Children from about eight like a toy that copes by itself, and teachers want one whose workings can be seen. We need a humanoid robot kit that walks across a floor or table, falls over, gets up again without help and walks on. It has to do this by visible mechanism, with no circuit board or program, because following the motion is the lesson.

The factory delivers the drive built and tested. The child does the last stage by hand, without tools or glue, and puts in the cells. The robot carries no load. It is used indoors, on smooth hard surfaces, and will fall from standing hundreds of times, on its face and on its back.

It is a cheap product, and every gram and every piece counts. The maker is a plastics toy moulder. Its tools are two-plate moulds with side slides. It cuts no gears and does no lathe work.

| Target | Value |
|---|---|
| Yearly volume | 60,000 kits |
| Size, standing | at most 210 high, 125 wide, 105 mm deep |
| Mass with cells | at most 170 g |
| Supply | two AA cells (IEC LR6, up to 14.5 by 50.5 mm), 3 V |
| Rated drive power | 1.5 W in all |
| Walking speed, fresh cells | at least 30 mm/s |
| Getting up | from face and from back, unaided, then walks on |
| Child's building steps | by hand, no tool or glue |
| Changing cells | with a coin |
| Falls from standing | no damage in normal play |
| Cost | cheap |

# The design

**What getting up demands**

I plan for 150 g, a weight of 1.5 N. Folding the body may have to lift all of it at a lever of about 67 mm: 0.10 N m at the waist. I allow 0.05 N m at the leg cranks, and 0.05 N m at the shoulders, which is a little over a third of the weight on hands 89 mm out. These three loads are estimates.

**One motor or several, and what rises first**

| Choice | Alternative | Why it loses |
|---|---|---|
| One motor, with a sliding shaft that picks the work | A motor each for legs, waist and arms | Two more at 16.7 g bring 150 g to 183 g, over the limit, and something must switch them |
| Fold at the waist, then push with the arms | Arms alone on a stiff body | The shoulder is 134 mm above the soles. An 89 mm arm props it only to asin(89/134), about 42 degrees |
| Feelers that sense the fall | A cam that folds the body at intervals | It would fold while still walking |
| A cell in each foot | Both cells in the chest | 46 g raised 100 mm lifts the centre of mass by 31 mm, and the arm gears need the room |

**Carrying power across a folding waist**

The torso hinges on the crank shaft. The motor lies in the hip frame, and its 10-tooth pinion drives a 37-tooth wheel that runs free on that shaft. The wheel's own 9-tooth pinion drives a 36-tooth wheel on the torso, which rolls round the waist axis and stays in mesh through all 133 degrees. A layshaft then turns the shift shaft through two 16-tooth gears.

The shift shaft carries pinion D, with nine teeth, 15.18 mm from the waist axis. It has three partners:

- Gear A, 52 teeth, turns the cranks: the robot walks.
- Gear C, a fixed outside sector, lets D roll down it: the body folds.
- Gear B, a fixed inside sector of a 70-tooth ring, lets D climb back: the body straightens. A springy finger on B then latches the torso.

**A fall changes the gear**

While the robot walks, a needle stands behind a worm on the shift shaft and holds it against a spring of about 1 N. The belly or back feeler moves 1.25 mm, tips the rocker and lifts the needle. Its white tip then lands on the body, so the fall bypasses the rocker. The spring pushes D out to gear C.

Only in this position does the shift wheel mesh with the arm train, so the arms hang still in walking. At full fold D runs off C's last tooth and the arms push the robot over its heels. A 91 mm rod on the rocker now reaches 20 mm beyond the soles. The floor pushes it and tips the needle into the worm, which screws the shaft home in 5.7/3.2, about 1.8 turns.

Teeth that D slides into are pointed over 0.4 mm. D is 3.0 mm wide and the gap between B's and C's teeth is 3.4 mm, so it leaves one before it enters the other.

**Walking on two cranks**

Each leg hangs on a crank of 3 mm throw and slides on a pin 30 mm below. The ankle is 77 mm below the crank pin, so it swings 77 × sin 5.71° − 3 = 4.7 mm each way. One crank turn gives about 4 × 4.7 = 19 mm. Each foot stands on a one-way wheel and a skid near its inner edge, which starts the side-to-side rocking that frees the other foot.

**Torque against load**

The motor is a 130 frame with a fast winding: 16,000 rpm free, 0.9 mN m rated and 3.5 mN m stalled. I take 0.65 efficiency over four meshes and 0.52 over the shoulder's six.

| Joint | Reduction | Needed | At rated torque | Stalled |
|---|---|---|---|---|
| Waist, folding | 89 | 0.10 N m | 0.05 | 0.20 |
| Cranks | 85.5 | 0.05 N m | 0.050 | 0.19 |
| Shoulder | 408 | 0.05 N m | 0.19 | 0.74 |

Folding overloads the motor: 0.10/(89 × 0.65) = 1.7 mN m, 49% of stall. At that load, without the latch, the fold takes about a quarter of a second. The overload stays open: the motor's heat in fall after fall has to be worked out with the final latch. A slower train would help the waist but cost the crank speed that the rocking needs.

The steel shafts run in moulded holes with 0.1 mm of play. Gear centres stand 0.07 mm close, because tooth force opens them by the bearing play.

**Pieces at 60,000 a year**

This volume pays for moulds, and moulded teeth need no cutting.

| Pieces | Material and process | What it asks of the shape |
|---|---|---|
| Head, chest, back, arms, legs, feet, soles, feeler tips | ABS, injection moulded | walls 1.2 mm, 1.5 in the limbs; about 1 degree of draft |
| Torso carrier, hip frame | ABS, injection moulded | side slides for the bearing bores |
| Gears A, B, C, second wheel, motor and lay pinions, lower arm wheel, shoulder gear | acetal, injection moulded | module 0.5 |
| First wheel, shift wheel, pinion D, upper arm wheel | PA6, injection moulded | every mesh pairs nylon with acetal |
| Left crank, push pins, rocker, feelers, sleeves, collars, button | acetal, injection moulded | springy or sliding |
| Sole wheels | TPU, injection moulded | ribbed tread |
| Crank shaft, layshaft, shift shaft | C10C steel wire, cropped, knurled, nickel plated | 2 mm |
| Shoulder shaft | 23MnB4 wire, tempered to 38 HRC | 1.5 mm; springs back from a fall |
| Contacts, switch leaf | stainless 301 strip, stamped | 0.15 mm |
| Shift spring | spring steel, coiled | 0.3 mm wire |

Pegs press into six-sided sockets, whose flats give way like crush ribs. Bought parts are the motor, the cells, two 2 by 32 pins, a 1.2 by 5 pin for the needle, two 2.2 by 6.5 screws, and a two-pole connector.

**Cells, switch and leads**

The cells are in series. A pull-up button on the left foot draws an insulating blade from between a leaf and the cell. Leads of 1 mm leave through notches in the ankle cuffs. The one that links the cells takes a turn round the right guide boss against tugs.

**Building and opening it**

The factory clicks the motor into the frame, sets the filled carrier between the cheeks and pushes the crank shaft through. It hangs the right leg on gear A's peg and hooks on the leg feeler. Gears B and C follow, with two screws; C also keeps that leg on. The child pins on the left leg, snaps on the chest, pushes on the belly tip, clicks in the arm shaft, fits back and head, and joins the connector. A coin in the slot at the toe frees the sole, which swings off its heel hook.

**Check against the brief**

| Target | Verdict |
|---|---|
| Size | met: 190 high, 110 wide, 91 mm deep, against 210, 125 and 105 |
| Mass | met on the estimate of 150 g against 170 g; to be weighed |
| Two AA cells, 3 V | met: one LR6 in each foot. The largest, 14.5 by 50.5 mm, has 14.75 mm of height, and its can without the plus pole, at most 49.5 mm, has 50.35 mm between the stops |
| 1.5 W | met as the one motor's rating; it draws more from the cells for a moment while folding |
| 30 mm/s | to be tested: at the full crank load, 16,000 × (1 − 0.9/3.5)/85.5 = 139 rpm gives about 43 mm/s without slip. A fuse would take up to 16,000 × (0.1/3)/85.5 = 6 rpm of that. The rest is barely above the rough 130 rpm that the feet need to lift, so lifting has to be tested. A 9-tooth motor pinion and a 38-tooth first wheel fit the same centres, but give only 16,000 × (1 − 0.79/3.5)/97.6 = 127 rpm |
| Getting up, both ways | to be tested |
| No tool or glue for the child | to be tested with children: no step needs a tool or glue, but the chest's snap may take up to 50 N a side |
| Coin opening | slots provided; force to be tested |
| Falls | to be tested |
| 60,000 a year | not shown: moulded parts and wire suit it, but cavities, cycle times and assembly hours have to be worked out |
| Cost | not costed: moulds, pieces and assembly have to be priced before release |
| Visible workings, no board or program | met in part: there is no board or program, and the hip gears show. The opaque chest and back hide the upper arm wheel and shoulder gear, and need a window or clear plastic there |

These are my trade-offs:

- The feet lift only above roughly 130 rpm. At the full crank load that takes about 2.86 V, and up to 0.1 V more with a fuse, which leaves hardly any reserve; on less the robot marks time, and whether it still gets up past the stiffer latch has to be tested.
- The latch misses its need: it holds about 0.05 N m, no more than the crank load I allow, so the torso can bow in walking. Its finger must be stiffer; how much has to be worked out, as straightening must click past it and folding must overcome it on top of the lift. Even the present finger makes that (0.10 + 0.05)/(89 × 0.65) = 2.6 mN m, 74% of stall.
- There is no slip clutch or fuse. The sectors run out at the ends of travel, so normal use doesn't stall the motor. If a child holds the legs, it draws about 2 A, the connector's limit, and can strip pinion D. A held arm can bend its drive fin. A fuse trips too late to save either: At stall D must be made to bear 0.19/(52/9) = 0.033 N m and the fin 0.74 N m, or a slip clutch must go in. A stall also puts 3 V × 2 A = 6 W of heat into the motor, so protection against a stall is missed. One lead needs a self-resetting fuse that carries 0.5 A and the short surge of folding, but trips well below 2 A. It may take no more than 0.1 V in walking, or the feet don't lift at the full crank load; as a trip raises its resistance, lifting has to be tested after one too. Its holder has to be worked out: it must keep the fuse off the gears, leave it room to swell, as it must to trip, and stand its heat. Weaker cells may not trip it, so the motor's heat has to be tested both before a trip and without one.

To the buyer: the model that follows has no fuse yet, and still has the weak latch finger, a pinion D and arm fins that a stall can break, and an opaque chest and back. A fuse, a stiffer finger, a D and fins that bear a stall (or a slip clutch), and a window or clear plastic over the arm gears must be in and tested before release.

design.py (build123d, millimetres) builds the pieces and their assembly, and ends with product, the parts list, where each made piece names the folder of its shop programs. Its other words: bodies: what moves as one, the first standing still; joins: how the copies of a body hold; joints: a tree, each at 0 in the pose drawn; stops: copies that meet at the end of a range; loops: pins that close a linkage; couples: gears, screws, belts and cables; followers: pushed along until they touch; springs: their two ends; cables: drawn only; order: each copy with the way it comes from, and how far; show: about six seconds of the product at work; slack: loose by nature, but captive; along: threaded on before the wire is fixed; pushed: stays until it is moved on; limbs: a latch, tab or flap that bends as part of its piece; yearly: how many are made in a year; spec: the ratings, loads, sizes and flows of such a product; turn: leaves its place by turning; drives: what moves each axis; balances: it walks, flies, swims or balances. Part 1 of 3:

FILE: design.py
"""Tumbling robot kit: one 3 V motor, twelve gears and three feelers make it walk, fold and stand up again."""
import functools
import math
from bisect import bisect
from itertools import accumulate

from build123d import *

# x is the robot's left, -y its front. Pairs of numbers are (y, z) in a side view, from the waist axis unless said.

# Moulding practice
WALL, LIMB_WALL = 1.2, 1.5
DRAFT = 1.0
RIB_DRAFT = 0.6
SHUT_OFF = 3.0  # where steel shuts on steel
PLAY = 0.2  # running fits, on the diameter
BORE_PLAY = 0.1  # steel shafts in their bearings, on the diameter
PRESS = 0.03  # round bores on knurled shafts, on the diameter
GRIP, PIN_GRIP = 0.07, 0.1  # six-sided sockets on round pegs, across the flats; the push pins' thick bosses bear more
SEAT_PLAY = 0.1  # locating fits
LEAD_IN = 0.3
BARB = 0.2  # each side of a snap groove's throat

# Skeleton
THROW = 3.0
GUIDE_DROP = 30.0  # crank axis to guide pin
LEG_LENGTH = 77.0  # crank pin to ankle
ANKLE_Z = 11.0
LEG_X = 23.2  # seam of a leg, middle of a foot
SWING = math.degrees(math.atan(THROW / GUIDE_DROP))
HIP_Z = ANKLE_Z + LEG_LENGTH * math.cos(math.radians(SWING))
STRIDE = LEG_LENGTH * math.sin(math.radians(SWING)) - THROW
SHOULDER = (-2.0, 46.5)
HEAD = (-3.5, -4.0, 74.5)
ARM_X = 42.2  # open side of an arm
FOLD = 133.0  # to the stop; pinion D runs off gear C's last tooth 2.5 degrees before it
FOOT_AHEAD = 7.0  # of the ankle: the arms must tip the robot over its heels, and the toes must catch it
ANKLE_ROCK = 6.0

# Gears
MODULE, PRESSURE, BACKLASH, PROFILE_SHIFT = 0.5, 20.0, 0.08, 0.4
NIP = 0.07  # each pair stands that much closer than its pitch circles, as the tooth force opens it by the play of the bearings
POINT, POINT_THIN, POINT_LOW = 0.4, 0.35, 0.5  # teeth that slide into mesh are pointed: over that length, that much thinner and that many modules lower
MOTOR_TEETH, PINION, FIRST, SECOND, LAY, SHIFT, HIP_TEETH = 10, 9, 37, 36, 16, 16, 52
RING = HIP_TEETH + 2 * PINION
LOWER_ARM, UPPER_ARM, SHOULDER_TEETH = 31, 32, 36
FACE, LOWER_FACE, SHOULDER_FACE = 1.5, 1.9, 2.0
SHAFT_D, SHOULDER_SHAFT_D, AXLE_LENGTH = 2.0, 1.5, 32.0
HUB_D, PINION_NOSE_D, PINION_NOSE = 4.4, 3.5, 0.5
FLAT = 0.2  # of a shaft's diameter: the flats clock cranks and fins, and their ends are the stops of the press


def sin(a): return math.sin(math.radians(a))
def cos(a): return math.cos(math.radians(a))
def tan(a): return math.tan(math.radians(a))
def polar(r, a, about=(0, 0)): return about[0] + r * cos(a), about[1] + r * sin(a)
def bearing(a, b): return math.degrees(math.atan2(b[1] - a[1], b[0] - a[0]))
def centres(z1, z2): return MODULE * (z1 + z2) / 2 - NIP


def apex(a, ra, b, rb):
    """The point at ra from a and rb from b, to the right of the way from a to b."""
    d = math.dist(a, b)
    return polar(ra, bearing(a, b) - math.degrees(math.acos((ra * ra + d * d - rb * rb) / (2 * ra * d))), a)


WAIST = (0.0, 0.0)
GUIDE = (0.0, -GUIDE_DROP)
MOTOR = polar(centres(FIRST, MOTOR_TEETH), -36)
SHIFTER = polar(centres(HIP_TEETH, PINION), 90)
LAYSHAFT = apex(WAIST, centres(SECOND, PINION), SHIFTER, centres(SHIFT, LAY))
LOWER_AXLE = polar(centres(SHIFT, LOWER_ARM), 116, SHIFTER)  # also the rocker's pivot
UPPER_AXLE = apex(LOWER_AXLE, centres(UPPER_ARM, PINION), SHOULDER, centres(SHOULDER_TEETH, PINION))

# Places along x
STROKE, OVERRUN = 6.0, 0.3  # of the shift shaft from gear C to its stop; in gear A it rests on the needle that much short of it
MOTOR_X, MOTOR_PINION_X, FIRST_X, SECOND_X, CRANK_X = 9.6, 14.7, 15.1, 13.3, 17.6
A_X, B_X, C_X, D_X = (-21.5, -19.3), (-24.4, -19.0), (-27.6, -25.0), (-27.8, -24.8)
B_TEETH_X = -21.6  # pinion D is 0.4 clear of gear C when it enters them
WORM_X, LAY_X = (-14.3, -7.2), (-7.0, 0.6)
UPPER_WHEEL_X, SHOULDER_GEAR_X = -4.8, 6.2
CRANK_SHAFT_X, SHIFT_SHAFT_X, SHOULDER_SHAFT_X = (-22.5, 22.5), (-31.0, 6.3), (-53.5, 53.5)
CRANK_FLAT_X, FIN_FLAT_X = 19.5, 33.0  # on both sides, from there to the shaft's end
ARM_AXLE_X, LAYSHAFT_X = -19.5, (-16.4, SECOND_X + FACE)

# Motor, 130 frame
CAN_D, CAN_FLATS, CAN_LENGTH, BELL_LENGTH, MOTOR_TILT = 20.2, 15.2, 20.1, 5.0, 12.0
NOSE_D, NOSE_LENGTH, TAIL_D, TAIL_LENGTH, SPINDLE = 6.15, 1.6, 10.0, 2.0, 10.2
TERMINAL_PITCH = 7.0

# Hip frame
LEFT_CHEEK, RIGHT_CHEEK, CHEEK_R, CHEEK_REAR = (9.7, 11.3), (-17.3, -15.7), 7.5, 16.0
FLOOR_TOP, FLOOR_BOTTOM, FLOOR_REAR, RIB_BOTTOM, CROSS_WALL = -17.2, -18.8, 18.0, -26.0, (0.3, 1.6)
CHEEK = [(-7.3, -1.5), (-5, -12), (-2.5, -18), (CHEEK_REAR, -18), (CHEEK_REAR, 3), (5, 4)]
CRADLE = [(0.9, -4.4), (-0.8, -11.9), (CROSS_WALL[0], -13.8), (CROSS_WALL[0], RIB_BOTTOM), (CROSS_WALL[1], RIB_BOTTOM), (CROSS_WALL[1], -13.5), (0.5, -11.8), (2.1, -4.6)]
LEFT_LUG, RIGHT_LUG, GUIDE_BOSS_D, GUIDE_PEG_D = (19.7, 21.2), (-21.9, -20.4), 9.0, (5.8, 4.8)
LUG = [(-4, -17.3), (-4.5, -30), (0, -37), (3, -37), (14, -18.7), (14, -17.5)]
POSTS = ((-9.8, -17.3), (-20.8, -14.3))  # they carry gears B and C
POST_D, SCREW_D, SCREW_LENGTH, PILOT_D = 4.4, 2.2, 6.5, 1.75
POST_X, SCREW_SEAT_X, C_FOOT_X = -26.0, -27.4, -29.4
BRACKET_RIB, BRACKET_RIB_Z = [(-20.9, 0.8), (-17.9, 0.8), (-17.9, -6), (-20.9, -12)], -20.4  # (x, y)
SLEEVE_D, SHIFT_BOSS_D = 5.2, 4.6
CLEAR_X = LEG_X - 0.3  # bosses end here, beside a leg's plate

# Sector gears and cranks
B_OUTER_R, B_RIM_R, B_ARC, B_FIRST_TOOTH = 21.3, 18.6, (88, 231.5), 100.5
B_BACK, B_BACK_R, B_BACK_X = (-5.0, -1.5), 22.8, -19.7  # B deepens toward its foot, so that it stays in mesh
B_POCKET, B_POCKET_DEPTH = (113, 203), 3.0
# The waist's latch: a finger at the end of gear B holds a square peg of the torso upright against the reaction of walking
LATCH_R, LATCH_AT, LATCH_PEG, LATCH_ROUND = 15.3, 50.0, 2.4, 0.3
LATCH_FINGER, LATCH_DEPTH, LATCH_PRELOAD = (1.8, 1.1), 1.1, 0.06  # thickness at root and tip; depth between the unrounded points
C_ARC, C_HUB_R = (83, 214.6), 7.0  # so that pinion D meshes with it when upright
CRANK_HUB_D, CRANK_FLANGE_D, CRANK_WIDTH = 13.6, 19.0, CLEAR_X - CRANK_X
DANCE_THROW = 4.5  # of the left crank's outer holes; the legs' slots are long enough for it
PIN_D, PIN_SHANK, PIN_NECK_D, PIN_NECK, PIN_HEAD_D, PIN_HEAD, PIN_RIBS = 2.4, 6.4, 4.4, 3.2, 7.2, 8.0, 12
JOURNAL_D, JOURNAL = 3.0, 2.0  # the step on which a leg runs; pushed home, it leaves the leg free

# Torso carrier
LOWER_BOX, UPPER_BOX, STEP_Z = (-15.6, 6.7), (-17.6, 9.7), 18.6
CARRIER_FRONT, CARRIER_REAR, CARRIER_KNEE, CARRIER_TOP = -11.4, 3.8, 16.0, 39.0
CARRIER = [(-1.6, -0.8), (CARRIER_FRONT, CARRIER_KNEE), (CARRIER_FRONT, CARRIER_TOP), (CARRIER_REAR, 40), (CARRIER_REAR, 17.5),
           (10, 14.2), (12, 12), (10.3, 4), (7, 3.6), (3.2, 2.3), (2.2, 0.8)]
REST_LUG, REST_LUG_D = (8.2, 5.03), 2.6  # the torso leans on the right cheek when upright
LONG_HUB_D = 6.0  # of the second wheel and the upper arm wheel
THRUST_BOSS = 0.3  # of the upper arm wheel, which runs against a rib
UPPER_WINDOW_TOP = 37.6  # the front wall is open before the upper arm wheel's teeth
FORK_RIB_X = (0.6, 1.9)  # it straddles the lower axle, and the lower arm wheel runs against it

# Shifting: worm, needle, rocker and spring
WORM_D, WORM_ROOT_D, WORM_LEAD, GROOVE = 6.4, 4.5, 3.2, (1.8, 2.3)
FLANK = 9.0  # the least that the mould draws; the other flank leans more
NEEDLE_D, NEEDLE_LENGTH = 1.2, 5.0
NEEDLE_TIP = (1.8, -12.3)  # from the pivot. Tipped in, it aims 1 below the shaft, where the worm drags it inward, and at last behind the worm's solid end
NEEDLE_X = WORM_X[0] + STROKE - OVERRUN - NEEDLE_D / 2
ROCKER_X, ROCKER_TIP, ROCKER_HEEL = (-13.3, -11.8), 12.0, 1.75
ROCKER = [(-4.8, 15.5), (-3.3, 8.8), (-3.58, 7.5), (-2.3, 1.5), (-2.3, -2.5), (-5.05, -5), (-5.05, -7.6), (-6.4, -8), (-6.4, -13.9), (-0.7, -13.9), (-0.7, -8.4),
          (ROCKER_HEEL, -7.3), (ROCKER_HEEL, 1), (0.1, 7.3), (-1.7, 10), (-3.6, 15.1)]  # from its pivot
FINGER, FINGER_LENGTH, FINGER_OUT = (0.8, 0.8), 9.3, 0.9  # the detent, drawn as moulded: it holds about 1.8 N mm, and presses on the axle at both ends
CREST_AT, CREST_R, CREST_FLANK, CREST_LIFT = 4.5, 0.3, 32.0, 0.8  # it passes the upper axle when the needle is half way down the groove
ROCKER_NOSE = (-1.25, 6.5)
SPRING_D, SPRING_WIRE, SPRING_COILS, SPRING_FREE = 5.0, 0.3, 7, 14.0
SPRING_X = (WORM_X[1] + FACE, 4.5)

# Feelers
STALK_D = 2.4
FEELER_TRAVEL = 1.25  # then its white tip lands on the body; the detent takes the rocker the last degree
BELLY, BELLY_TUBE_D, BELLY_BALL_Y, BELLY_BALL_D = (-14.9, 22.4), 5.4, -33.0, 7.3  # (x, z); the ball swings past the raised shin
BELLY_TUBE_END = BELLY_BALL_Y + math.sqrt(BELLY_BALL_D ** 2 - (STALK_D + PLAY) ** 2) / 2 + FEELER_TRAVEL
BELLY_KEY, BELLY_KEY_D = 9.0, 1.6  # a second peg, that far above the stalk, keeps the foot from turning
BACK_FEELER, BACK_TIP_Y, BACK_TIP_D = (-12.5, 21.5), 42.0, 5.5  # (x, z)
BACK_GUIDE_Y, BACK_STALK_D, BACK_NOSE_D, BACK_FLANGE_D = 4.2, 3.2, 4.0, 4.6
HOOK, HOOK_D, HOOK_HUB_D, HOOK_X = (-11.5, 15.8), 5.8, 4.3, (-8.4, -5.2)  # where the leg feeler hangs on the rocker
ROD_WIDTH, ROD_TOP = 2.6, (-0.7, 1.7)  # set back at the hook, to pass the lower arm wheel at full fold
ROD_SKEW = 1.2  # toward the middle, to pass the right ankle
ROD_LENGTH = 91.0  # at full fold its tip stands 20 beyond the soles, and the floor sets the needle

# Chest and back: rim and crown as (x0, x1, z0, z1)
JOINT_Y = 5.0
CHEST_RIM, CHEST_CROWN, CHEST_DEPTH = (-19.4, 11.5, 2, 54.5), (-12.5, 4.6, 27, 49), 21.0
CHEST_SLOT, CHEST_SLOT_TOP = (-7.1, -4.9), 30.3
RELIEF, RELIEF_ENDS = 1.0, (-7.5, -9.0, -9.0)  # slits ahead of the lower, upper and shoulder seat let their lips spring
HUMP_X, HUMP_R = (4.8, 9.7), 10.9
GEAR_RIB_X = (2.6, 3.8)
BACK_RIM, BACK_CROWN, BACK_DEPTH = (-28, 20.3, 0, 54.5), (-20, 9, 20, 47), 12.0
BACK_PEGS, PEG_D, PEG_DEPTH, SOCKET_D, SOCKET_Y = ((-13.0, 50.2), (3.2, 21.0)), 2.4, 4.5, 4.4, -3.0  # (x, z)
BACK_Y = JOINT_Y + 0.1 + BACK_DEPTH
BACK_TIP_LENGTH = BACK_TIP_Y - BACK_Y - FEELER_TRAVEL

# Head, from its middle
HEAD_R, DOME_HEIGHT, JAW_DEPTH, VISOR_R, SLIT_TILT = 19.3, 20.6, 14.6, 16.4, 4.2
CREST = [(-10, 16.8), (-3, 25.5), (1, 28), (4, 27), (13, 19), (17.1, 12), (17.3, 8.4), (15.5, 11), (9, 17.4), (0, 19.8)]
FORK, FORK_X = [(15.3, 11.3), (20.5, 9), (22.7, 3.5), (23, 0), (22, -3), (19.8, -3.5), (19.6, 0), (18.6, 0), (17.7, 7)], 2.2
NAPE = [(19.8, 3.5), (22, 3), (23, 0), (20, -8), (15.4, -10.6), (17.3, -6.5), (18.6, -1), (19.7, -0.2)]
EAR_D, EAR_X, EYE_X = 17.5, (20.2, 21.4), 6.6
NECK_WIDTH, NECK_DEPTH, NECK_PEG_X, NECK_PEG_D = 13.6, 10.0, 4.4, 2.8
HEAD_POST_D, HEAD_POST_Z = 3.2, 2.0

# Lobes of arms and legs: middle (y, z), half width, half length, tilt, depth, fullness
SHOULDER_CUP, FIST_CUP = ((0, 0), 12.2, 12.6, 7.0), ((-9, -76.8), 11.3, 8.9, 3.5)  # middle, radius, depth, edge radius
ARM_LOBES = [((2.5, -22), 9.5, 19, 10, 10.9, 2.5), ((6.5, -45), 11, 15, 0, 9.9, 2.9), ((-2, -60), 9.3, 16, -22, 8.5, 2.8)]
SLEEVE_X, ARM_HUB_D, FIN_R, FIN_LAP = (20.8, 38.8), 4.0, 4.3, 1.6
COLLAR_X, COLLAR_D = (51.0, 54.5), 4.0
HIP_BALL, THIGH = ((-8.5, -11), 10, 10.5, 0, 11.3, 2.3), ((-13, -22), 8.6, 14, -15, 10.3, 2.8)
KNEE, INNER_KNEE = ((-15.5, -38.5), 9.6, 14.7, 6, 11.0, 3.2), ((-15.5, -40.3), 9.4, 12.6, 6, 7.9, 3)
SHIN, INNER_SHIN, SHORT_SHIN = ((-9, -56), 8.2, 21, 19, 9.4, 3), ((-9, -56), 8.2, 21, 19, 8.1, 3), ((-8, -58.5), 8.2, 15, 19, 8.9, 3)
CUFF = ((0, -67), 11, 17.5, 0, 9.8, 3.4)
LEG_PLATE, LEG_TOP_R = 1.4, 7.0
LEG_WEB = [(-5.5, -3), (-4, -9), (-3.8, -21), (-11, -29), (-9, -50), (3.5, -54), (5.5, -38), (6.8, -1)]
LEG_PEGS, KNEE_PEG = ((-9, -57), (4.5, -58.5)), (-16, -38)
ARCH_R, ARCH_DROP, ARCH_TAIL, ARCH_WIDTH = 15.0, 2.0, 6.8, (11.0, 6.6)  # from the ankle
ANKLE_D, ANKLE_END = 3.1, 17.1
TAB, TAB_END, TAB_WIDTH, TAB_SLOT = (-8.0, -54.5), 24.5, 7.4, (11.0, 21.8, 3.4)  # x from the right leg's seam
LEAD_NOTCH, LEAD_NOTCH_SIZE = (3.6, -51.0), 2.8

# Feet, from their middle at the ankle's height
FOOT_WIDTH, FOOT_LENGTH, FOOT_TOP, SOLE_Z = 27.5, 75.0, 10.9, (-10.0, -8.5)
RIDGE = [(-29.5, 7.6), (-24, 11), (-10, 11.35), (11, 11.8), (24, 11.6), (29.5, 7.6), (20, 10.2), (-20, 10.2)]
CHANNEL_WIDTH, CHANNEL_Y, LEDGE_Z, COIN_SLOT = 5.6, 33.3, -4.6, (14.0, 1.5)
# The sole hooks in at the heel; at the toe a long tongue clicks over a step, and lets go to a coin
CATCH_WIDTH, HEEL_HOOK_Y, TONGUE_Y, STEP_TOP = 4.6, 35.95, -34.4, 0.0
HEEL_HOOK = [(-WALL, SOLE_Z[1]), (0, SOLE_Z[1]), (0, LEDGE_Z + 0.1), (0.8, LEDGE_Z + 0.1), (0.8, LEDGE_Z + 0.8), (0, LEDGE_Z + 2), (0.1 - WALL, LEDGE_Z + 2)]
TONGUE = [(0, SOLE_Z[1]), (0.1, STEP_TOP + 0.05), (0.65, STEP_TOP + 0.25), (0.65, STEP_TOP + 0.55), (-0.1, STEP_TOP + 2.4), (-0.5, STEP_TOP + 2.4), (-0.9, STEP_TOP + 1),
          (-1.1, SOLE_Z[1] + 0.5), (-1.5, SOLE_Z[1])]
CELL_D, CELL_LENGTH, CELL_Z = 14.3, 50.3, -1.1  # IEC LR6
WHEEL, WHEEL_D, WHEEL_WIDTH, WHEEL_AXLE = (9.4, -19.0), 9.0, 1.8, 1.8  # (x inward, y)
WHEEL_TEETH, TREAD, WHEEL_FLOAT = 18, 0.6, 0.6
WHEEL_Z = WHEEL_D / 2 - ANKLE_Z
SKID_X, SKID_Y = (-12.5, -9.5), (20.0, 24.0)  # on the inner edge, behind the wheel: the narrow stance rocks the robot from foot to foot
PAWL_Y = WHEEL[1] - WHEEL_FLOAT - WHEEL_D / 2
PAWL = [(-0.3, -2), (-0.3, 0), (0.45, 0.15), (0.45, 0.4), (-0.5, 1.1), (-1.5, 1.1), (-1.5, -2)]  # from the front of the locked wheel
CELL_STOPS, CELL_STOP_X = (-24.6, 25.75), (2.9, 4.2)  # ribs that take the cell's knocks before the contacts yield
LEAD_HOLE, LEAD_HOLE_D = (4.2, FOOT_AHEAD), 3.0
BUTTON, BUTTON_D, BUTTON_SEAT, BUTTON_LIFT = (-3.4, -26.7), 7.0, 8.9, 3.5  # (x, y)
BLADE, BLADE_TIP_Z, BLADE_X, STEM_X, PRONG_X = 0.9, -1.6, (-2.7, -0.8), (-3.9, -2.7), (-6.0, -4.5)
PRONG, KEEPER_Z, BUMP, PRONG_BARB = 1.2, (0.0, 2.2), 0.6, 0.65  # the prong's bump clicks over the keeper at both ends of the lift
BUTTON_GUIDE_Z = CELL_Z + CELL_D / 2 + 0.4

# Contacts: flats and bends (inner radius 4 t) from the solder tag over the clip to the tip
STRIP, STRIP_WIDTH, STRIP_R, CLIP_GRIP, CLIP_WALL = 0.15, 4.8, 0.6, 0.16, 1.55
TAG_HOLE, TAG_HOLE_D = 1.3, 1.2
CLIP = [(2.6, -30), (2.4, 90), (CLIP_WALL - 2 * STRIP_R - CLIP_GRIP, 90)]
CONTACT = CLIP + [(0.4, -21), (7.2, 37), (2.0, 0)]
SWITCH_LEAF = CLIP + [(0.4, -13.4), (7.2, 46), (2.4, 0)]
CONTACT_PRELOAD, LEAF_PRELOAD = 8.0, 6.0  # degrees: 1.1 N on the longest cell, 0.4 N on the shortest
LEAF_OPENS = CONTACT[3][1] - SWITCH_LEAF[3][1]
LEAD_D, LEAD_GRIP = 1.0, (30.9, -4.0)  # a notch there pinches each lead beside its tag
PLUG_AT, PLUG, SOCKET = (-13.5, 24.0, -8.5), (8.0, 4.2, 5.4), (7.4, 5.8, 7.6)  # two-pole connector, 2 mm pitch


# Sketch planes and shared features

def side(x): return Plane.YZ.offset(x)
def front(y): return Plane.XZ.offset(-y)
def top(z): return Plane.XY.offset(z)


def rod(a, b, d, draft=0.0):
    """A pin from a to b that is d across at a and tapers toward b."""
    way = Vector(b) - Vector(a)
    plane = Plane(a, z_dir=way)
    return Solid.make_cone(d / 2, d / 2 - way.length * tan(draft), way.length, plane) if draft else Solid.make_cylinder(d / 2, way.length, plane)


def rod_x(at, x0, x1, d, draft=0.0): return rod((x0, *at), (x1, *at), d, draft)
def rod_y(at, y0, y1, d, draft=0.0): return rod((at[0], y0, at[1]), (at[0], y1, at[1]), d, draft)
def rod_z(at, z0, z1, d, draft=0.0): return rod((*at, z0), (*at, z1), d, draft)


def shape(points):
    """A polygon that looks up, whichever way round it is given."""
    area = sum(a[0] * b[1] - a[1] * b[0] for a, b in zip(points, [*points[1:], points[0]]))
    return Face(Wire.make_polygon(points if area > 0 else points[::-1]))


def oblong(us, vs): return shape([(us[0], vs[0]), (us[1], vs[0]), (us[1], vs[1]), (us[0], vs[1])])
def disc(at, d): return Pos(*at) * Face(Wire.make_circle(d / 2))
def across(middle, width): return middle - width / 2, middle + width / 2
def sector(r, a0, a1): return shape([(0, 0), *(polar(r, a0 + (a1 - a0) * k / 4) for k in range(5))])


def pad(plane, us, vs, height, draft=RIB_DRAFT):
    """A rectangular pad on a plane, drafted away from it."""
    base = plane * oblong(us, vs)
    with BuildPart() as block:
        extrude(base if height > 0 else -base, amount=abs(height), taper=draft)
    return block.part


def web(outline, xs, pull="y", thickest=0.0):
    """A plate across x with that side outline, thickest at the parting and drafted both ways along the pull."""
    (x0, x1), reach = sorted(xs), 30
    d = reach * tan(RIB_DRAFT)
    lens = shape([(x0, thickest), (x0 + d, thickest - reach), (x1 - d, thickest - reach), (x1, thickest), (x1 - d, thickest + reach), (x0 + d, thickest + reach)])
    with BuildPart() as plate:
        extrude(side(x0 - 1) * outline, amount=x1 - x0 + 2)
        extrude((top(0) if pull == "y" else front(0)) * lens, amount=100, both=True, mode=Mode.INTERSECT)
    return plate.part


def keyhole(at, d, throat, end, way=0):
    """A round seat that opens through a narrower throat and a funnel, end away in the direction way."""
    r, half = d / 2, throat / 2
    neck = math.sqrt(r * r - half * half)
    with BuildSketch() as groove:
        Circle(r)
        add(shape([(0, -half), (neck + 0.3, -half), (neck + 2.3, -r - 0.2), (end, -r - 0.5), (end, r + 0.5), (neck + 2.3, r + 0.2), (neck + 0.3, half), (0, half)]))
    return Pos(*at) * Rot(0, 0, way) * groove.sketch


def oval(a, b, power, count):
    """Points round a superellipse, closer where it turns."""
    turns = [2 * math.pi * k / 720 for k in range(721)]
    fine = [Vector(a * math.cos(t), b * math.sin(t)) / (abs(math.cos(t)) ** power + abs(math.sin(t)) ** power) ** (1 / power) for t in turns]
    steps = [q - p for p, q in zip(fine, fine[1:])]
    run = [0, *accumulate(s.length + 0.25 * (a + b) * math.radians(s.get_angle(steps[k - 1])) for k, s in enumerate(steps))]
    return [(p.X / a, p.Y / b) for p in (fine[bisect(run, run[-1] * k / count) - 1] for k in range(count))]


def spread(unit, box):
    return [((box[0] + box[1] + u * (box[1] - box[0])) / 2, (box[2] + box[3] + v * (box[3] - box[2])) / 2) for u, v in unit]


def ring(points, like=None):
    """A closed curve through points."""
    like = like or points
    run = [0, *accumulate(math.dist(tuple(p), tuple(q)) for p, q in zip(like, [*like[1:], like[0]]))]
    return Wire([Edge.make_spline([Vector(p) for p in points], periodic=True, parameters=run)])


def inset(points, by):
    """The points of a closed curve, moved inward."""
    edge = [Vector(p) for p in points]
    return [p + Vector(0, 0, 1).cross(edge[(k + 1) % len(edge)] - edge[k - 1]).normalized() * by for k, p in enumerate(edge)]


def cushion(plane, rim, crown, depth, full, wall=0.0, sections=11):
    """A smooth body lofted from a rim on the plane to a flat crown; full (for each point) is 2 for an ellipse and more for a longer skirt.
    With wall: the room inside, which reaches past the rim."""
    edge, flat, height = inset(rim, wall), [Vector(p) for p in crown], depth - wall
    spans = [(c - p).length for p, c in zip(edge, flat)]

    def drawn_in(h, span, power):
        lean = height * tan(1.5 * DRAFT) / span
        return lean * h / height + (1 - lean) * (1 - math.sqrt(max(1 - max(h / height, 0) ** power, 0)))

    span, power, start = sum(spans) / len(spans), sum(full) / len(full), -0.6 * bool(wall)
    fine = [start + (height - start) * sin(90 * k / 400) for k in range(401)]
    run = [0, *accumulate(math.hypot(b - a, span * (drawn_in(b, span, power) - drawn_in(a, span, power))) for a, b in zip(fine, fine[1:]))]
    levels = [fine[bisect(run, run[-1] * k / (sections - 1)) - 1] for k in range(sections - 1)] + [height]
    return Solid.make_loft([plane.offset(h) * ring([p + (c - p) * drawn_in(h, s, n) for p, c, s, n in zip(edge, flat, spans, full)], rim) for h in levels])


@functools.cache
def lobe(sizes, wall=0.0):
    """One muscle of an arm or leg, standing on the plane x = 0."""
    middle, a, b, tilt, depth, full = sizes
    unit = oval(a, b, 2.4, 16)
    place = lambda k: [(middle[0] + k * (a * u * cos(tilt) - b * v * sin(tilt)), middle[1] + k * (a * u * sin(tilt) + b * v * cos(tilt))) for u, v in unit]
    return cushion(side(0), place(1), place(0.22), depth, [full] * len(unit), wall, 9)


def cup(sizes, wall=0.0):
    """A round lobe with a flat crown, standing on the plane x = 0."""
    middle, r, depth, edge = sizes
    start = -0.6 * bool(wall)
    with BuildPart() as body:
        add(rod_x(middle, start, depth - wall, 2 * (r - wall), 2 * DRAFT))
        fillet(body.edges().sort_by(Axis.X)[-1], edge - wall)
    return body.part


def toothed(teeth, shift, phase=0.0, addendum=1.0, dedendum=1.25, thinned=BACKLASH):
    """An involute gear's outline, with a tooth at the angle phase."""
    pitch = MODULE * teeth / 2
    base, tip, root = pitch * cos(PRESSURE), pitch + MODULE * (addendum + shift), pitch - MODULE * (dedendum - shift)
    involute = lambda a: math.degrees(tan(a)) - a
    at_pitch = math.degrees((MODULE * (math.pi / 2 + 2 * shift * tan(PRESSURE)) - thinned) / (2 * pitch))
    half = lambda r: at_pitch + involute(PRESSURE) - involute(math.degrees(math.acos(min(base / r, 1))))
    foot, edges = max(base, root), []
    for k in range(teeth):
        a, b = phase + 360 * k / teeth, phase + 360 * (k + 1) / teeth
        rise, fall = ([polar(r, a + way * half(r)) for r in (foot, (foot + tip) / 2, tip)] for way in (-1, 1))
        edges += [Edge.make_three_point_arc(*rise), Edge.make_line(rise[2], fall[2]), Edge.make_three_point_arc(*fall[::-1])]
        gap = [fall[0], polar(root, a + half(foot)), polar(root, b - half(foot)), polar(foot, b - half(foot))]
        gap = gap if root < foot else gap[1:3]
        edges += [Edge.make_line(p, q) for p, q in zip(gap, gap[1:])]
    return Face(Wire(edges))


def pinion_teeth(end=False, teeth=PINION): return toothed(teeth, PROFILE_SHIFT, 0, 0.8 - POINT_LOW * end, thinned=BACKLASH + POINT_THIN * end)
def wheel_teeth(teeth, phase=0.0, end=False, shift=-PROFILE_SHIFT): return toothed(teeth, shift, phase, 1 - POINT_LOW * end, thinned=BACKLASH + POINT_THIN * end)


def sliding_teeth(outline, z0, z1, pointed):
    """Teeth from z0 to z1 that are pointed at the ends listed. outline(True) is their outline at such an end."""
    with BuildPart() as teeth:
        low, high = z0 + POINT * (z0 in pointed), z1 - POINT * (z1 in pointed)
        extrude(top(low) * outline(False), amount=high - low)
        for end in pointed:
            loft([top(low if end == z0 else high) * outline(False), top(end) * outline(True)], ruled=True)
    return teeth.part


def flat_on(d, z0, z1):
    """What a flat takes off the +y side of a shaft along z, and leaves standing in its bore."""
    return pad(top(z0), across(0, 2 * d), (d / 2 - FLAT * d, d), z1 - z0, 0)


def bore(d, z0, z1):
    """A hole along z with a lead-in at both ends."""
    r, c = d / 2, LEAD_IN
    with BuildPart() as hole:
        revolve(Plane.XZ * shape([(0, z0), (r + c / 2, z0), (r, z0 + c), (r, z1 - c), (r + c / 2, z1), (0, z1)]), Axis.Z)
    return hole.part


def spigot(a, b, d):
    """A plain peg from a to b with a lead-in at b."""
    with BuildPart() as peg:
        add(rod(a, b, d))
        chamfer(peg.edges().filter_by(GeomType.CIRCLE).sort_by_distance(b)[0], LEAD_IN)
    return peg.part


def socket(a, b, d, grip=GRIP):
    """A six-sided hole from a to b for a peg of that diameter: its flats give way as crush ribs do."""
    way = Vector(b) - Vector(a)
    return Solid.extrude(Plane(a, z_dir=way) * shape([polar((d - grip) / 2 / cos(30), 30 + 60 * k) for k in range(6)]), way)


def socket_x(at, x0, x1, d, grip=GRIP): return socket((x0, *at), (x1, *at), d, grip)
def socket_y(at, y0, y1, d): return socket((at[0], y0, at[1]), (at[0], y1, at[1]), d)
def socket_z(at, z0, z1, d, grip=GRIP): return socket((*at, z0), (*at, z1), d, grip)


# Head

def dome_body(wall=0.0):
    with BuildPart() as body:
        with BuildSketch(Plane.XZ):
            Ellipse(DOME_HEIGHT - wall, HEAD_R - wall, rotation=90)
            Rectangle(2 * HEAD_R, 2 * DOME_HEIGHT, align=(Align.MIN, Align.MIN), mode=Mode.INTERSECT)
        revolve(axis=Axis.Z)
    return body.part


def slit_plane(): return Plane((0, HEAD_R, -0.1), x_dir=(1, 0, 0), z_dir=(0, -sin(SLIT_TILT), cos(SLIT_TILT)))


def make_head_dome():
    with BuildPart() as dome:
        add(dome_body())
        add(dome_body(WALL), mode=Mode.SUBTRACT)
        add(web(shape(CREST), across(0, 1.4), "z", 8))
        for way in (-1, 1):
            add(web(shape(FORK), across(way * FORK_X, WALL), "z"))
        add(rod_z((0, 0), DOME_HEIGHT - 0.7, HEAD_POST_Z, HEAD_POST_D + 2 * WALL + 0.3, RIB_DRAFT))
        add(socket_z((0, 0), HEAD_POST_Z, HEAD_POST_Z + PEG_DEPTH + 0.5, HEAD_POST_D), mode=Mode.SUBTRACT)
        add(rod_z((0, 0), HEAD_POST_Z + PEG_DEPTH + 0.5, DOME_HEIGHT - 1.5, HEAD_POST_D - 0.2, DRAFT), mode=Mode.SUBTRACT)
    return dome.part


def jaw_body(wall=0.0):
    with BuildPart() as body:
        with BuildSketch(Plane.XZ) as half:
            with BuildLine():
                cheek = ThreePointArc((HEAD_R - wall, 0), (17.6 - wall, -7), (13.5 - 0.6 * wall, wall - JAW_DEPTH))
                Polyline(cheek @ 1, (0, wall - JAW_DEPTH), (0, 0), cheek @ 0)
            make_face()
            fillet(half.vertices().group_by(Axis.Y)[0].sort_by(Axis.X)[-1], 4 - wall)
        revolve(axis=Axis.Z)
    return body.part


def make_head_base():
    neck_z, ear_z, w, d = CHEST_RIM[3] - HEAD[2], -HEAD_R * tan(SLIT_TILT), NECK_WIDTH / 2, NECK_DEPTH / 2
    with BuildPart() as base:
        add(jaw_body())
        add(jaw_body(WALL), mode=Mode.SUBTRACT)
        split(bisect_by=slit_plane(), keep=Keep.BOTTOM)
        # Visor: a band behind the slit with two eyes
        band = shape([(VISOR_R - 1.0, 1), (VISOR_R, 1), (VISOR_R + 0.1, -4.2), (17.7, -4.4), (16.9, -7), (15.2, -9.9)])
        revolve(Rot(0, 0, 170) * (Plane.XZ * band), Axis.Z, 200)
        for way in (-1, 1):
            eye = (way * EYE_X, -math.sqrt((VISOR_R - 0.7) ** 2 - EYE_X ** 2))
            add(rod_z(eye, -6, 0.8, 3.2, RIB_DRAFT).cut(rod_z((0, 0), -7, 2, 2 * VISOR_R - 1.2)))
            add(web(disc((0, ear_z), EAR_D), [way * x for x in EAR_X], "z", ear_z))
            extrude(side(way * (HEAD_R + 0.3)) * oblong((-2, 2), (ear_z - 1.2, ear_z + 0.3)), amount=1.2, both=True)
        add(web(shape(NAPE), across(0, 1.4), "z"))
        add(rod_z((0, 0), 0.5 - JAW_DEPTH, HEAD_POST_Z, 4.4, RIB_DRAFT))
        add(spigot((0, 0, HEAD_POST_Z), (0, 0, HEAD_POST_Z + PEG_DEPTH), HEAD_POST_D))
        # Neck: two cheeks and a web, with the pegs that push into the chest
        length = neck_z + JAW_DEPTH - 0.5
        for way in (-1, 1):
            add(pad(top(0.5 - JAW_DEPTH), (way * (w - 1.4), way * w), (-d, d), length, DRAFT))
            add(rod_z((way * NECK_PEG_X, 0), 0.5 - JAW_DEPTH, neck_z, NECK_PEG_D + 0.3, DRAFT))
            add(spigot((way * NECK_PEG_X, 0, neck_z), (way * NECK_PEG_X, 0, neck_z - 3.8), NECK_PEG_D))
        add(pad(top(0.5 - JAW_DEPTH), (-NECK_PEG_X, NECK_PEG_X), across(0, 1.3), length))
    return base.part


# Torso

@functools.cache
def chest_body(wall=0.0):
    unit = oval(15, 27, 9, 32)
    belly = [8.5 - 6.5 * sin(90 * max(-v, 0)) ** 3 for u, v in unit]
    return cushion(front(JOINT_Y), spread(unit, CHEST_RIM), spread(unit, CHEST_CROWN), CHEST_DEPTH, belly, wall, 13)


def hump(wall=0.0):
    """The cover over the shoulder gear, open toward the back."""
    r, (y, z) = HUMP_R - wall * 0.9, SHOULDER
    with BuildSketch() as outline:
        with BuildLine():
            arc = CenterArc((y, z), r, 92, 60)
            Polyline(arc @ 1, (JOINT_Y + wall, (arc @ 1).Y), (JOINT_Y + wall, z + r + 0.25), arc @ 0)
        make_face()
    x0, x1 = HUMP_X[0] + wall * 0.9, HUMP_X[1] - wall * 0.9
    return web(outline.sketch, (x0, x1), "y", JOINT_Y)


def chest_cuts():
    """What is cut from the front: the belly's rounded hem, the leg feeler's slot and the belly feeler's hole."""
    with BuildSketch() as hem:
        with BuildLine():
            arc = ThreePointArc((9.7, 17.3), (6.3, 13), (CHEST_SLOT[1], 9.3))
            Polyline(arc @ 1, (CHEST_SLOT[1] - 0.3, 19.3), (-12.6, 19.3), (-16, 23.2), (-24, 23.2), (-24, -5), (16, -5), (16, 17.3), arc @ 0)
        make_face()
    way = Vector(0, 1, -tan(SHUT_OFF))
    below = Solid.extrude(Pos(-way * 6) * (front(-11) * hem.face()), way * (JOINT_Y + 17))
    return [below, pad(front(-18), CHEST_SLOT, (12, CHEST_SLOT_TOP), -9, RIB_DRAFT), rod_y(BELLY, -18, -7, BELLY_TUBE_D + 1.5, SHUT_OFF)]


def chest_grooves():
    """Grooves in both sides that click over the two axles and take the shoulder shaft."""
    seats = [(LOWER_AXLE, SHAFT_D, 0.05), (UPPER_AXLE, SHAFT_D, 0.05), (SHOULDER, SHOULDER_SHAFT_D, BORE_PLAY)]
    grooves = []
    for (at, d, play), end in zip(seats, RELIEF_ENDS):
        (y, z), r = at, (d + play) / 2
        slit_z = z - r + RELIEF / 2 if at == SHOULDER else z  # the shoulder shaft bears on its seat above the slit
        with BuildSketch() as groove:
            add(keyhole(at, 2 * r, d - 2 * BARB, JOINT_Y - y))
            with Locations((y, slit_z)):
                SlotCenterPoint(((end + RELIEF / 2 - y) / 2, 0), (0, 0), RELIEF)
            if at == LOWER_AXLE:  # its upper lip has no barb, so that the two axles don't pinch the tongue between them
                add(oblong((y, JOINT_Y), (z, z + r)))
        grooves.append(groove.sketch)
    return grooves


NECK_PEGS = [(HEAD[0] + way * NECK_PEG_X, HEAD[1]) for way in (-1, 1)]


def neck_holes(): return [socket_z(at, CHEST_RIM[3] + 0.5, CHEST_RIM[3] - 4.5, NECK_PEG_D) for at in NECK_PEGS]


def peg_socket(at, end):
    """For a peg of the back, cored out beyond it."""
    floor = SOCKET_Y - PEG_DEPTH - 0.2
    return [socket_y(at, SOCKET_Y, floor, PEG_D), rod_y(at, floor, end, PEG_D - 0.2, DRAFT)]


def make_chest():
    x0, x1, _, z1 = CHEST_RIM
    with BuildPart() as room:
        add(chest_body(WALL))
        add(hump(WALL))
        for x, y in NECK_PEGS:
            add(pad(front(-17), across(x, 5.2), (z1 - 3.9, z1 + 1), -19.7 - y), mode=Mode.SUBTRACT)
        add(pad(front(-17), (GEAR_RIB_X[0] - 0.15, GEAR_RIB_X[1] + 0.15), (SHOULDER[1] - 3.5, z1 + 1), -17), mode=Mode.SUBTRACT)
        x, z = BACK_PEGS[0]
        add(pad(front(-17), (x - 2.5, x + 3), (z - 2.5, z1 + 1), -17 - SOCKET_Y), mode=Mode.SUBTRACT)
    with BuildPart() as chest:
        add(chest_body())
        add(hump())
        for x, way in ((x0 + 1.4, -1), (x1 - 1.4, 1)):  # the sides are thicker round the shoulder shaft
            add(pad(side(x), (-8.5, JOINT_Y), across(SHOULDER[1], 9), way * 2.2, 0))
        for way in (-1, 1):
            rib = shape([(-10.5, z1 - 1.6), (-9.5, z1 + 3.8), (HEAD[1] - 1.7, z1 + 4), (HEAD[1] - 1.7, z1 - 0.9)])
            add(web(rib, across(HEAD[0] + way * 3.7, 1.3), "z", z1 - 2))
        add(pad(side(x0 + 0.9), (-6, -3), across(31.3, 1.8), -3.2))  # hook for a household rubber band, which the kit doesn't hold
        add(room.part, mode=Mode.SUBTRACT)
        add(chest_cuts(), mode=Mode.SUBTRACT)
        for groove in chest_grooves():
            for x in (x0 + 0.5, x1 - 0.5):
                extrude(side(x) * groove, amount=1.7, both=True, mode=Mode.SUBTRACT)
        with BuildSketch(side(GEAR_RIB_X[0] - 1)):
            with Locations((SHOULDER[0] + 2, SHOULDER[1] + PLAY)):
                SlotCenterToCenter(4, SHOULDER_SHAFT_D + 4 * PLAY)
        extrude(amount=4, mode=Mode.SUBTRACT)
        add(neck_holes(), mode=Mode.SUBTRACT)
        add(peg_socket(BACK_PEGS[0], -13), mode=Mode.SUBTRACT)
    return chest.part


@functools.cache
def back_body(wall=0.0):
    unit = oval(24, 27, 14, 40)
    plane = Plane((0, JOINT_Y + 0.1, 0), x_dir=(-1, 0, 0), z_dir=(0, 1, 0))
    turned = lambda box: (-box[1], -box[0], *box[2:])
    return cushion(plane, spread(unit, turned(BACK_RIM)), spread(unit, turned(BACK_CROWN)), BACK_DEPTH, [2.6] * len(unit), wall)


def back_cut():
    """All below the wings and round the tongue."""
    with BuildSketch() as hem:
        with BuildLine():
            tongue = Spline((-18.3, 25.6), (-17.6, 13), (-13, 6.4), (-4, 4.2), (5, 5.8), (10.3, 12.5), (12.2, 25.2))
            wing = Spline(tongue @ 1, (16.6, 26.4), (21, 33))
            Polyline(wing @ 1, (25, 33), (25, -5), (-33, -5), (-33, 31.3), tongue @ 0)
        make_face()
    way = Vector(0, -1, -tan(SHUT_OFF))
    return Solid.extrude(Pos(-way * 5) * (front(14) * hem.face()), way * (19 - JOINT_Y))


def make_back():
    outside = BACK_Y + 1
    guide = rod_y(BACK_FEELER, outside, BACK_GUIDE_Y, BACK_STALK_D + 0.6 + 2 * WALL, RIB_DRAFT)
    with BuildPart() as room:
        add(back_body(WALL))
        add([rod_y(at, outside, SOCKET_Y, 3.8, RIB_DRAFT) for at in BACK_PEGS], mode=Mode.SUBTRACT)
        add(guide, mode=Mode.SUBTRACT)
    with BuildPart() as back:
        add([back_body(), pad(front(JOINT_Y + 0.1), HUMP_X, (BACK_RIM[3] - 1, SHOULDER[1] + HUMP_R + 0.25), -1.5)])  # the pad shuts the chest's gear cover
        add([room.part, back_cut()], mode=Mode.SUBTRACT)
        for at in BACK_PEGS:
            add(rod_y(at, outside, SOCKET_Y, 3.8, RIB_DRAFT).split(front(JOINT_Y + 0.1)))
            add(spigot((at[0], SOCKET_Y, at[1]), (at[0], SOCKET_Y - PEG_DEPTH, at[1]), PEG_D))
        add(guide.split(front(JOINT_Y + 0.1)))
        add(rod_y(BACK_FEELER, outside, BACK_GUIDE_Y, BACK_STALK_D + PLAY, -0.5), mode=Mode.SUBTRACT)
    return back.part


def carrier_outline(inset=0.0):
    """The carrier from the front: narrow between the hip's cheeks, wider inside the chest."""
    (a, b), (c, d), step = LOWER_BOX, UPPER_BOX, STEP_Z + inset
    low = SLEEVE_D / 2 if inset else -5
    return shape([(a + inset, low), (b - inset, low), (b - inset, step), (d - inset, step), (d - inset, 45), (c + inset, 45), (c + inset, step), (a + inset, step)])


BEARINGS, AXLES = (WAIST, SHIFTER, LAYSHAFT), (LOWER_AXLE, UPPER_AXLE)


def carrier_bore(at, x0, x1): return rod_x(at, x0, x1, SHAFT_D + BORE_PLAY) if at in BEARINGS else socket_x(at, x0, x1, SHAFT_D)
def belly_bore(): return rod_y(BELLY, BELLY_TUBE_END, CARRIER_FRONT + WALL + 0.1, STALK_D + PLAY, -RIB_DRAFT)


def latch_peg():
    """A square on its corner, with rounded edges."""
    with BuildSketch() as peg:
        with Locations(polar(LATCH_R, LATCH_AT)):
            RectangleRounded(LATCH_PEG, LATCH_PEG, LATCH_ROUND, rotation=LATCH_AT + 45)
    return peg.sketch


def make_torso_carrier():
    inner = CARRIER_FRONT + WALL
    with BuildPart() as room:
        extrude(front(13) * carrier_outline(WALL - 0.1), amount=13 - inner, taper=RIB_DRAFT)
        behind = shape([(-0.25, -0.8), (inner, CARRIER_KNEE + 0.3), (inner, 50), (15, 50), (15, -0.8)])
        extrude(side(0) * behind, amount=20, both=True, mode=Mode.INTERSECT)
    with BuildPart() as carrier:
        with BuildSketch(side(0)):
            add(shape(CARRIER))
            Circle(SLEEVE_D / 2)
        extrude(amount=20, both=True)
        extrude(front(0) * carrier_outline(), amount=20, both=True, mode=Mode.INTERSECT)
        for x, way in zip(UPPER_BOX, (1, -1)):  # the front corners are bevelled to lie in the chest
            extrude(top(STEP_Z) * shape([(x, CARRIER_FRONT), (x + way * 0.8, CARRIER_FRONT), (x, CARRIER_FRONT + 2.2)]), amount=25, mode=Mode.SUBTRACT)
        add([room.part, pad(front(SLEEVE_D / 2 - 0.2), (LOWER_BOX[0] + WALL + 0.1, LOWER_BOX[1] - WALL - 0.1), (0, 4), -4, 0)], mode=Mode.SUBTRACT)
        boss_end = D_X[1] + STROKE + 0.05
        add(rod_x(SHIFTER, LOWER_BOX[0], boss_end, SHIFT_BOSS_D, RIB_DRAFT))  # pinion D stops on it
        seat = shape([(inner - 0.3, SHIFTER[1] + 1), (inner - 0.3, SHIFTER[1] + 3), (2.9, SHIFTER[1] + 2.8), (2.9, SHIFTER[1] - 2.8), (-8.5, SHIFTER[1] - 3)])
        extrude(side(SPRING_X[1]) * seat, amount=LOWER_BOX[1] - 0.5 - SPRING_X[1])  # the spring's seat, which lengthens the left bearing
        thrust = UPPER_WHEEL_X - THRUST_BOSS - PLAY / 2
        add(pad(front(inner - 0.3), (thrust - 1.3, thrust), (UPPER_AXLE[1] - 0.8, UPPER_AXLE[1] + 2), inner - 0.3 - UPPER_AXLE[0] + SHAFT_D / 2 + PLAY))
        fork = pad(front(inner - 0.3), FORK_RIB_X, (BACK_PEGS[1][1], LOWER_AXLE[1] + 2.4), inner - 0.8 - LOWER_AXLE[0])
        add(fork - pad(front(LOWER_AXLE[0] - SHAFT_D / 2 - PLAY), across(FORK_RIB_X[0], 5), across(LOWER_AXLE[1], SHAFT_D + 2 * PLAY), -3, 0))
        extrude(side(B_TEETH_X + PLAY) * latch_peg(), amount=LOWER_BOX[0] + 0.5 - B_TEETH_X - PLAY)
        add(rod_x(REST_LUG, LOWER_BOX[0] + 0.5, RIGHT_CHEEK[0], REST_LUG_D))
        add(rod_y(BELLY, inner - 0.4, BELLY_TUBE_END, BELLY_TUBE_D, RIB_DRAFT))
        add(rod_y(BACK_PEGS[1], inner - 0.4, SOCKET_Y, SOCKET_D + 0.2, RIB_DRAFT))
        add([belly_bore(), rod_y((BELLY[0], BELLY[1] + BELLY_KEY), CARRIER_FRONT, inner, BELLY_KEY_D + PLAY)], mode=Mode.SUBTRACT)
        add(peg_socket(BACK_PEGS[1], inner), mode=Mode.SUBTRACT)
        # Windows for the rocker's two arms, the two arm wheels and the grease
        wheel_side, sill = UPPER_WHEEL_X + FACE + 0.4, 33
        for xs, zs in (((ROCKER_X[0] - 0.4, HOOK_X[1] + 0.4), (8.4, 19.3)), ((ROCKER_X[0] - 0.3, ROCKER_X[1] + 0.4), (33.6, 41)),
                       ((WORM_X[1] - 0.6, wheel_side), (18, sill)), ((UPPER_WHEEL_X - THRUST_BOSS, wheel_side), (sill, UPPER_WINDOW_TOP)),
                       ((-6.2, -2), (4.6, 7.2))):
            extrude(front(-3) * oblong(xs, zs), amount=10, mode=Mode.SUBTRACT)
        for at in BEARINGS + AXLES:
            add([carrier_bore(at, -4, end) for end in (-22, 12)], mode=Mode.SUBTRACT)
        for at, mouth, way in ((SHIFTER, boss_end, 1), (LAYSHAFT, LOWER_BOX[1], -1), (WAIST, LOWER_BOX[0], 1)):  # lead-ins where the shafts go in
            add(rod_x(at, mouth - way * LEAD_IN, mouth + way * 1, SHAFT_D + 0.8, 30), mode=Mode.SUBTRACT)
    return carrier.part


# Hip

def motor_grooves():
    """Grooves in the left and right cheek into which the motor's two bosses click."""
    return [keyhole(MOTOR, d + 0.05, d - 2 * BARB, CHEEK_REAR - MOTOR[0] + 0.5) for d in (NOSE_D, TAIL_D)]

def foot_of_sectors(more=0.0):
    """The outline that the frame, gear B and gear C share round their two posts."""
    rear, fore = POSTS
    with BuildSketch() as foot:
        add([disc(at, POST_D + 2 * (WALL + more)) for at in POSTS])
        add(shape([polar(1.3 + more, 90, rear), polar(0.2 + more, 90, fore), polar(3.3, 260, fore), polar(3.3, 260, rear)]))
    return foot.sketch


def post_seats():
    """Round on the rear post. On the front one close across the line of the two, and free along it."""
    with BuildSketch() as seats:
        add(disc(POSTS[0], POST_D + SEAT_PLAY / 2))
        with Locations(POSTS[1]):
            SlotCenterToCenter(0.3, POST_D + SEAT_PLAY / 2, rotation=bearing(*POSTS))
    return seats.sketch


def make_hip_frame():
    thin = FLOOR_REAR * tan(RIB_DRAFT)
    with BuildSketch() as cheek:
        Circle(CHEEK_R)
        add(shape(CHEEK))
    with BuildSketch() as bracket:
        add([shape(LUG), foot_of_sectors(), shape([(-20, -17.4), (-9, -16.4), (-3, -17.5), (-3, -27), (-9, -22.3)])])
    landing = 90 + FOLD + math.degrees(math.asin(SHIFT_BOSS_D / 2 / SHIFTER[1]))  # the shift shaft's boss stops on this edge of the right cheek
    nose = shape([polar(5, landing), polar(17.5, landing), CHEEK[2], (0, -5)])
    with BuildPart() as frame:
        floor = shape([(CROSS_WALL[0], FLOOR_TOP), (FLOOR_REAR, FLOOR_TOP - thin), (FLOOR_REAR, FLOOR_BOTTOM + thin), (CROSS_WALL[0], FLOOR_BOTTOM)])
        extrude(side(RIGHT_LUG[0]) * floor, amount=LEFT_LUG[1] - RIGHT_LUG[0])
        add(pad(front(CROSS_WALL[0]), (LEFT_CHEEK[1] + 0.6, LEFT_LUG[1] - 0.3), (FLOOR_BOTTOM, FLOOR_TOP), 4))
        extrude(side(RIGHT_CHEEK[1] - 0.5) * shape(CRADLE), amount=LEFT_CHEEK[0] - RIGHT_CHEEK[1] + 1)
        with BuildSketch(front(CROSS_WALL[1])):
            add(oblong((RIGHT_LUG[0], LEFT_LUG[1]), (RIB_BOTTOM, FLOOR_TOP)))
            add(shape([(LEFT_CHEEK[1] - 0.5, -8), (LEFT_LUG[1] - 1, FLOOR_TOP), (LEFT_CHEEK[1] - 0.5, FLOOR_TOP)]))  # gusset
        extrude(amount=CROSS_WALL[1] - CROSS_WALL[0])
        for xs, outline, groove in zip((LEFT_CHEEK, RIGHT_CHEEK), (cheek.sketch, cheek.sketch + nose), motor_grooves()):
            add(web(outline - groove, xs))
        # Lugs: flat outside, where gear B seats and the legs pass
        for outline, (outer, inner) in ((shape(LUG), LEFT_LUG[::-1]), (bracket.sketch, RIGHT_LUG)):
            way = math.copysign(1, outer)
            add(web(outline, (outer + 2 * way, inner)).split(side(outer), Keep.BOTTOM if way > 0 else Keep.TOP))
            add(rod_x(GUIDE, inner - way * 0.1, way * CLEAR_X, GUIDE_BOSS_D))
        add([rod_x(GUIDE, RIGHT_LUG[0] + 1, -18.2, GUIDE_PEG_D[0]), rod_x(GUIDE, LEFT_LUG[1] - 1, 18.6, GUIDE_PEG_D[1])])
        add(rod_x(WAIST, LEFT_CHEEK[0] + 0.5, LOWER_BOX[1] + PLAY, SLEEVE_D))
        add(Solid.extrude(top(BRACKET_RIB_Z - 1) * shape(BRACKET_RIB), Vector(0, 0, 2)) & pad(front(1), (-25, -15), across(BRACKET_RIB_Z, 1.3), 14))
        add([spigot((RIGHT_LUG[0], *at), (POST_X, *at), POST_D) for at in POSTS])
        add([rod_x(WAIST, -20, 20, SHAFT_D + BORE_PLAY), *(rod_x(at, -30, -19, PILOT_D) for at in POSTS)], mode=Mode.SUBTRACT)
        add([socket_x(GUIDE, way * 17, way * 25, PIN_D, PIN_GRIP) for way in (-1, 1)], mode=Mode.SUBTRACT)
        extrude(front(0) * oblong(across(-4.3, 2), across(-22.3, 2.2)), amount=2, both=True, mode=Mode.SUBTRACT)  # a small window in the cross wall
    return frame.part


def can_outline():
    with BuildSketch() as outline:
        Circle(CAN_D / 2)
        Rectangle(CAN_FLATS, CAN_D + 1, mode=Mode.INTERSECT)
    return outline.sketch


def make_motor_can():
    with BuildPart() as can:
        extrude(can_outline(), amount=-CAN_LENGTH)
        fillet(can.edges().group_by(Axis.Z)[-1], 0.8)
        add(rod_z((0, 0), 0, NOSE_LENGTH, NOSE_D))
        add(rod_z((0, 0), -CAN_LENGTH, NOSE_LENGTH, SHAFT_D + 0.05), mode=Mode.SUBTRACT)
    return can.part


def make_motor_end_bell():
    with BuildPart() as bell:
        extrude(can_outline(), amount=-BELL_LENGTH)
        fillet(bell.edges().group_by(Axis.Z)[0], 0.8)
        add(rod_z((0, 0), -BELL_LENGTH, -BELL_LENGTH - TAIL_LENGTH, TAIL_D))
        with Locations(*[(CAN_FLATS / 2, way * TERMINAL_PITCH / 2, -1.5) for way in (-1, 1)]):
            Box(2.0, 1.6, 0.4)  # terminals
    return bell.part


def shaft(d, length, point=LEAD_IN, flats=0.0):
    """flats: how far the flat reaches from each end."""
    with BuildPart() as wire:
        Cylinder(d / 2, length, align=(Align.CENTER, Align.CENTER, Align.MIN))
        chamfer(wire.edges().filter_by(GeomType.CIRCLE), point)
        if flats:
            add([flat_on(d, 0, flats), flat_on(d, length - flats, length)], mode=Mode.SUBTRACT)
    return wire.part


def make_motor_shaft(): return shaft(SHAFT_D, CAN_LENGTH + SPINDLE - 0.2, SHAFT_D / 10)
def make_crank_shaft(): return shaft(SHAFT_D, CRANK_SHAFT_X[1] - CRANK_SHAFT_X[0], flats=CRANK_SHAFT_X[1] - CRANK_FLAT_X)
def make_shift_shaft(): return shaft(SHAFT_D, SHIFT_SHAFT_X[1] - SHIFT_SHAFT_X[0])
def make_shoulder_shaft(): return shaft(SHOULDER_SHAFT_D, SHOULDER_SHAFT_X[1] - SHOULDER_SHAFT_X[0], flats=SHOULDER_SHAFT_X[1] - FIN_FLAT_X)
def make_axle(): return shaft(SHAFT_D, AXLE_LENGTH, SHAFT_D / 10)
def make_layshaft(): return shaft(SHAFT_D, LAYSHAFT_X[1] - LAYSHAFT_X[0])
def make_needle(): return shaft(NEEDLE_D, NEEDLE_LENGTH, NEEDLE_D / 10)


# Gears: each stands on z = 0, and its z is the robot's x

def make_motor_pinion():
    width = CRANK_X + 1 - MOTOR_PINION_X
    with BuildPart() as gear:
        extrude(pinion_teeth(teeth=MOTOR_TEETH), amount=width)
        add(rod_z((0, 0), width, width + PINION_NOSE, PINION_NOSE_D, 20))
        add(bore(SHAFT_D - 2 * PRESS, 0, width + PINION_NOSE), mode=Mode.SUBTRACT)  # the motor's spindle is smooth
    return gear.part


def make_pinion_d():
    width = D_X[1] - D_X[0]
    with BuildPart() as gear:
        add(sliding_teeth(pinion_teeth, 0, width, (0, width)))
        add(rod_z((0, 0), 0, -PINION_NOSE, PINION_NOSE_D, 20))
        add(bore(SHAFT_D - PRESS, -PINION_NOSE, width), mode=Mode.SUBTRACT)
    return gear.part


def make_first_wheel():
    start, end = LEFT_CHEEK[1] + PLAY - FIRST_X, CRANK_X - PLAY - FIRST_X
    with BuildPart() as gear:
        extrude(wheel_teeth(FIRST), amount=FACE)
        extrude(pinion_teeth(), amount=start)
        add(rod_z((0, 0), FACE, end, HUB_D))
        add(bore(SHAFT_D + BORE_PLAY, start, end), mode=Mode.SUBTRACT)
    return gear.part


def make_second_wheel():
    hub = LOWER_BOX[1] + PLAY - SECOND_X
    with BuildPart() as gear:
        extrude(wheel_teeth(SECOND), amount=FACE)
        add(rod_z((0, 0), 0, hub, LONG_HUB_D, DRAFT))
        add(bore(SHAFT_D - PRESS, hub, FACE), mode=Mode.SUBTRACT)
    return gear.part


def make_lay_pinion():
    """Long enough to stay in mesh with the shift wheel over the whole stroke. Its hubs reach from wall to wall, and back it when the shaft is pressed in."""
    width, start, end = LAY_X[1] - LAY_X[0], LOWER_BOX[0] + WALL + PLAY / 2 - LAY_X[0], LOWER_BOX[1] - WALL - PLAY / 2 - LAY_X[0]
    with BuildPart() as gear:
        extrude(toothed(LAY, 0), amount=width)
        add([rod_z((0, 0), 0, start, HUB_D + 0.2, DRAFT), rod_z((0, 0), width, end, HUB_D + 0.2, DRAFT)])
        add([bore(SHAFT_D - PRESS, 0, width), *(rod_z((0, 0), *hub, SHAFT_D - PRESS + LEAD_IN, -RIB_DRAFT) for hub in ((0, start), (width, end)))], mode=Mode.SUBTRACT)
    return gear.part
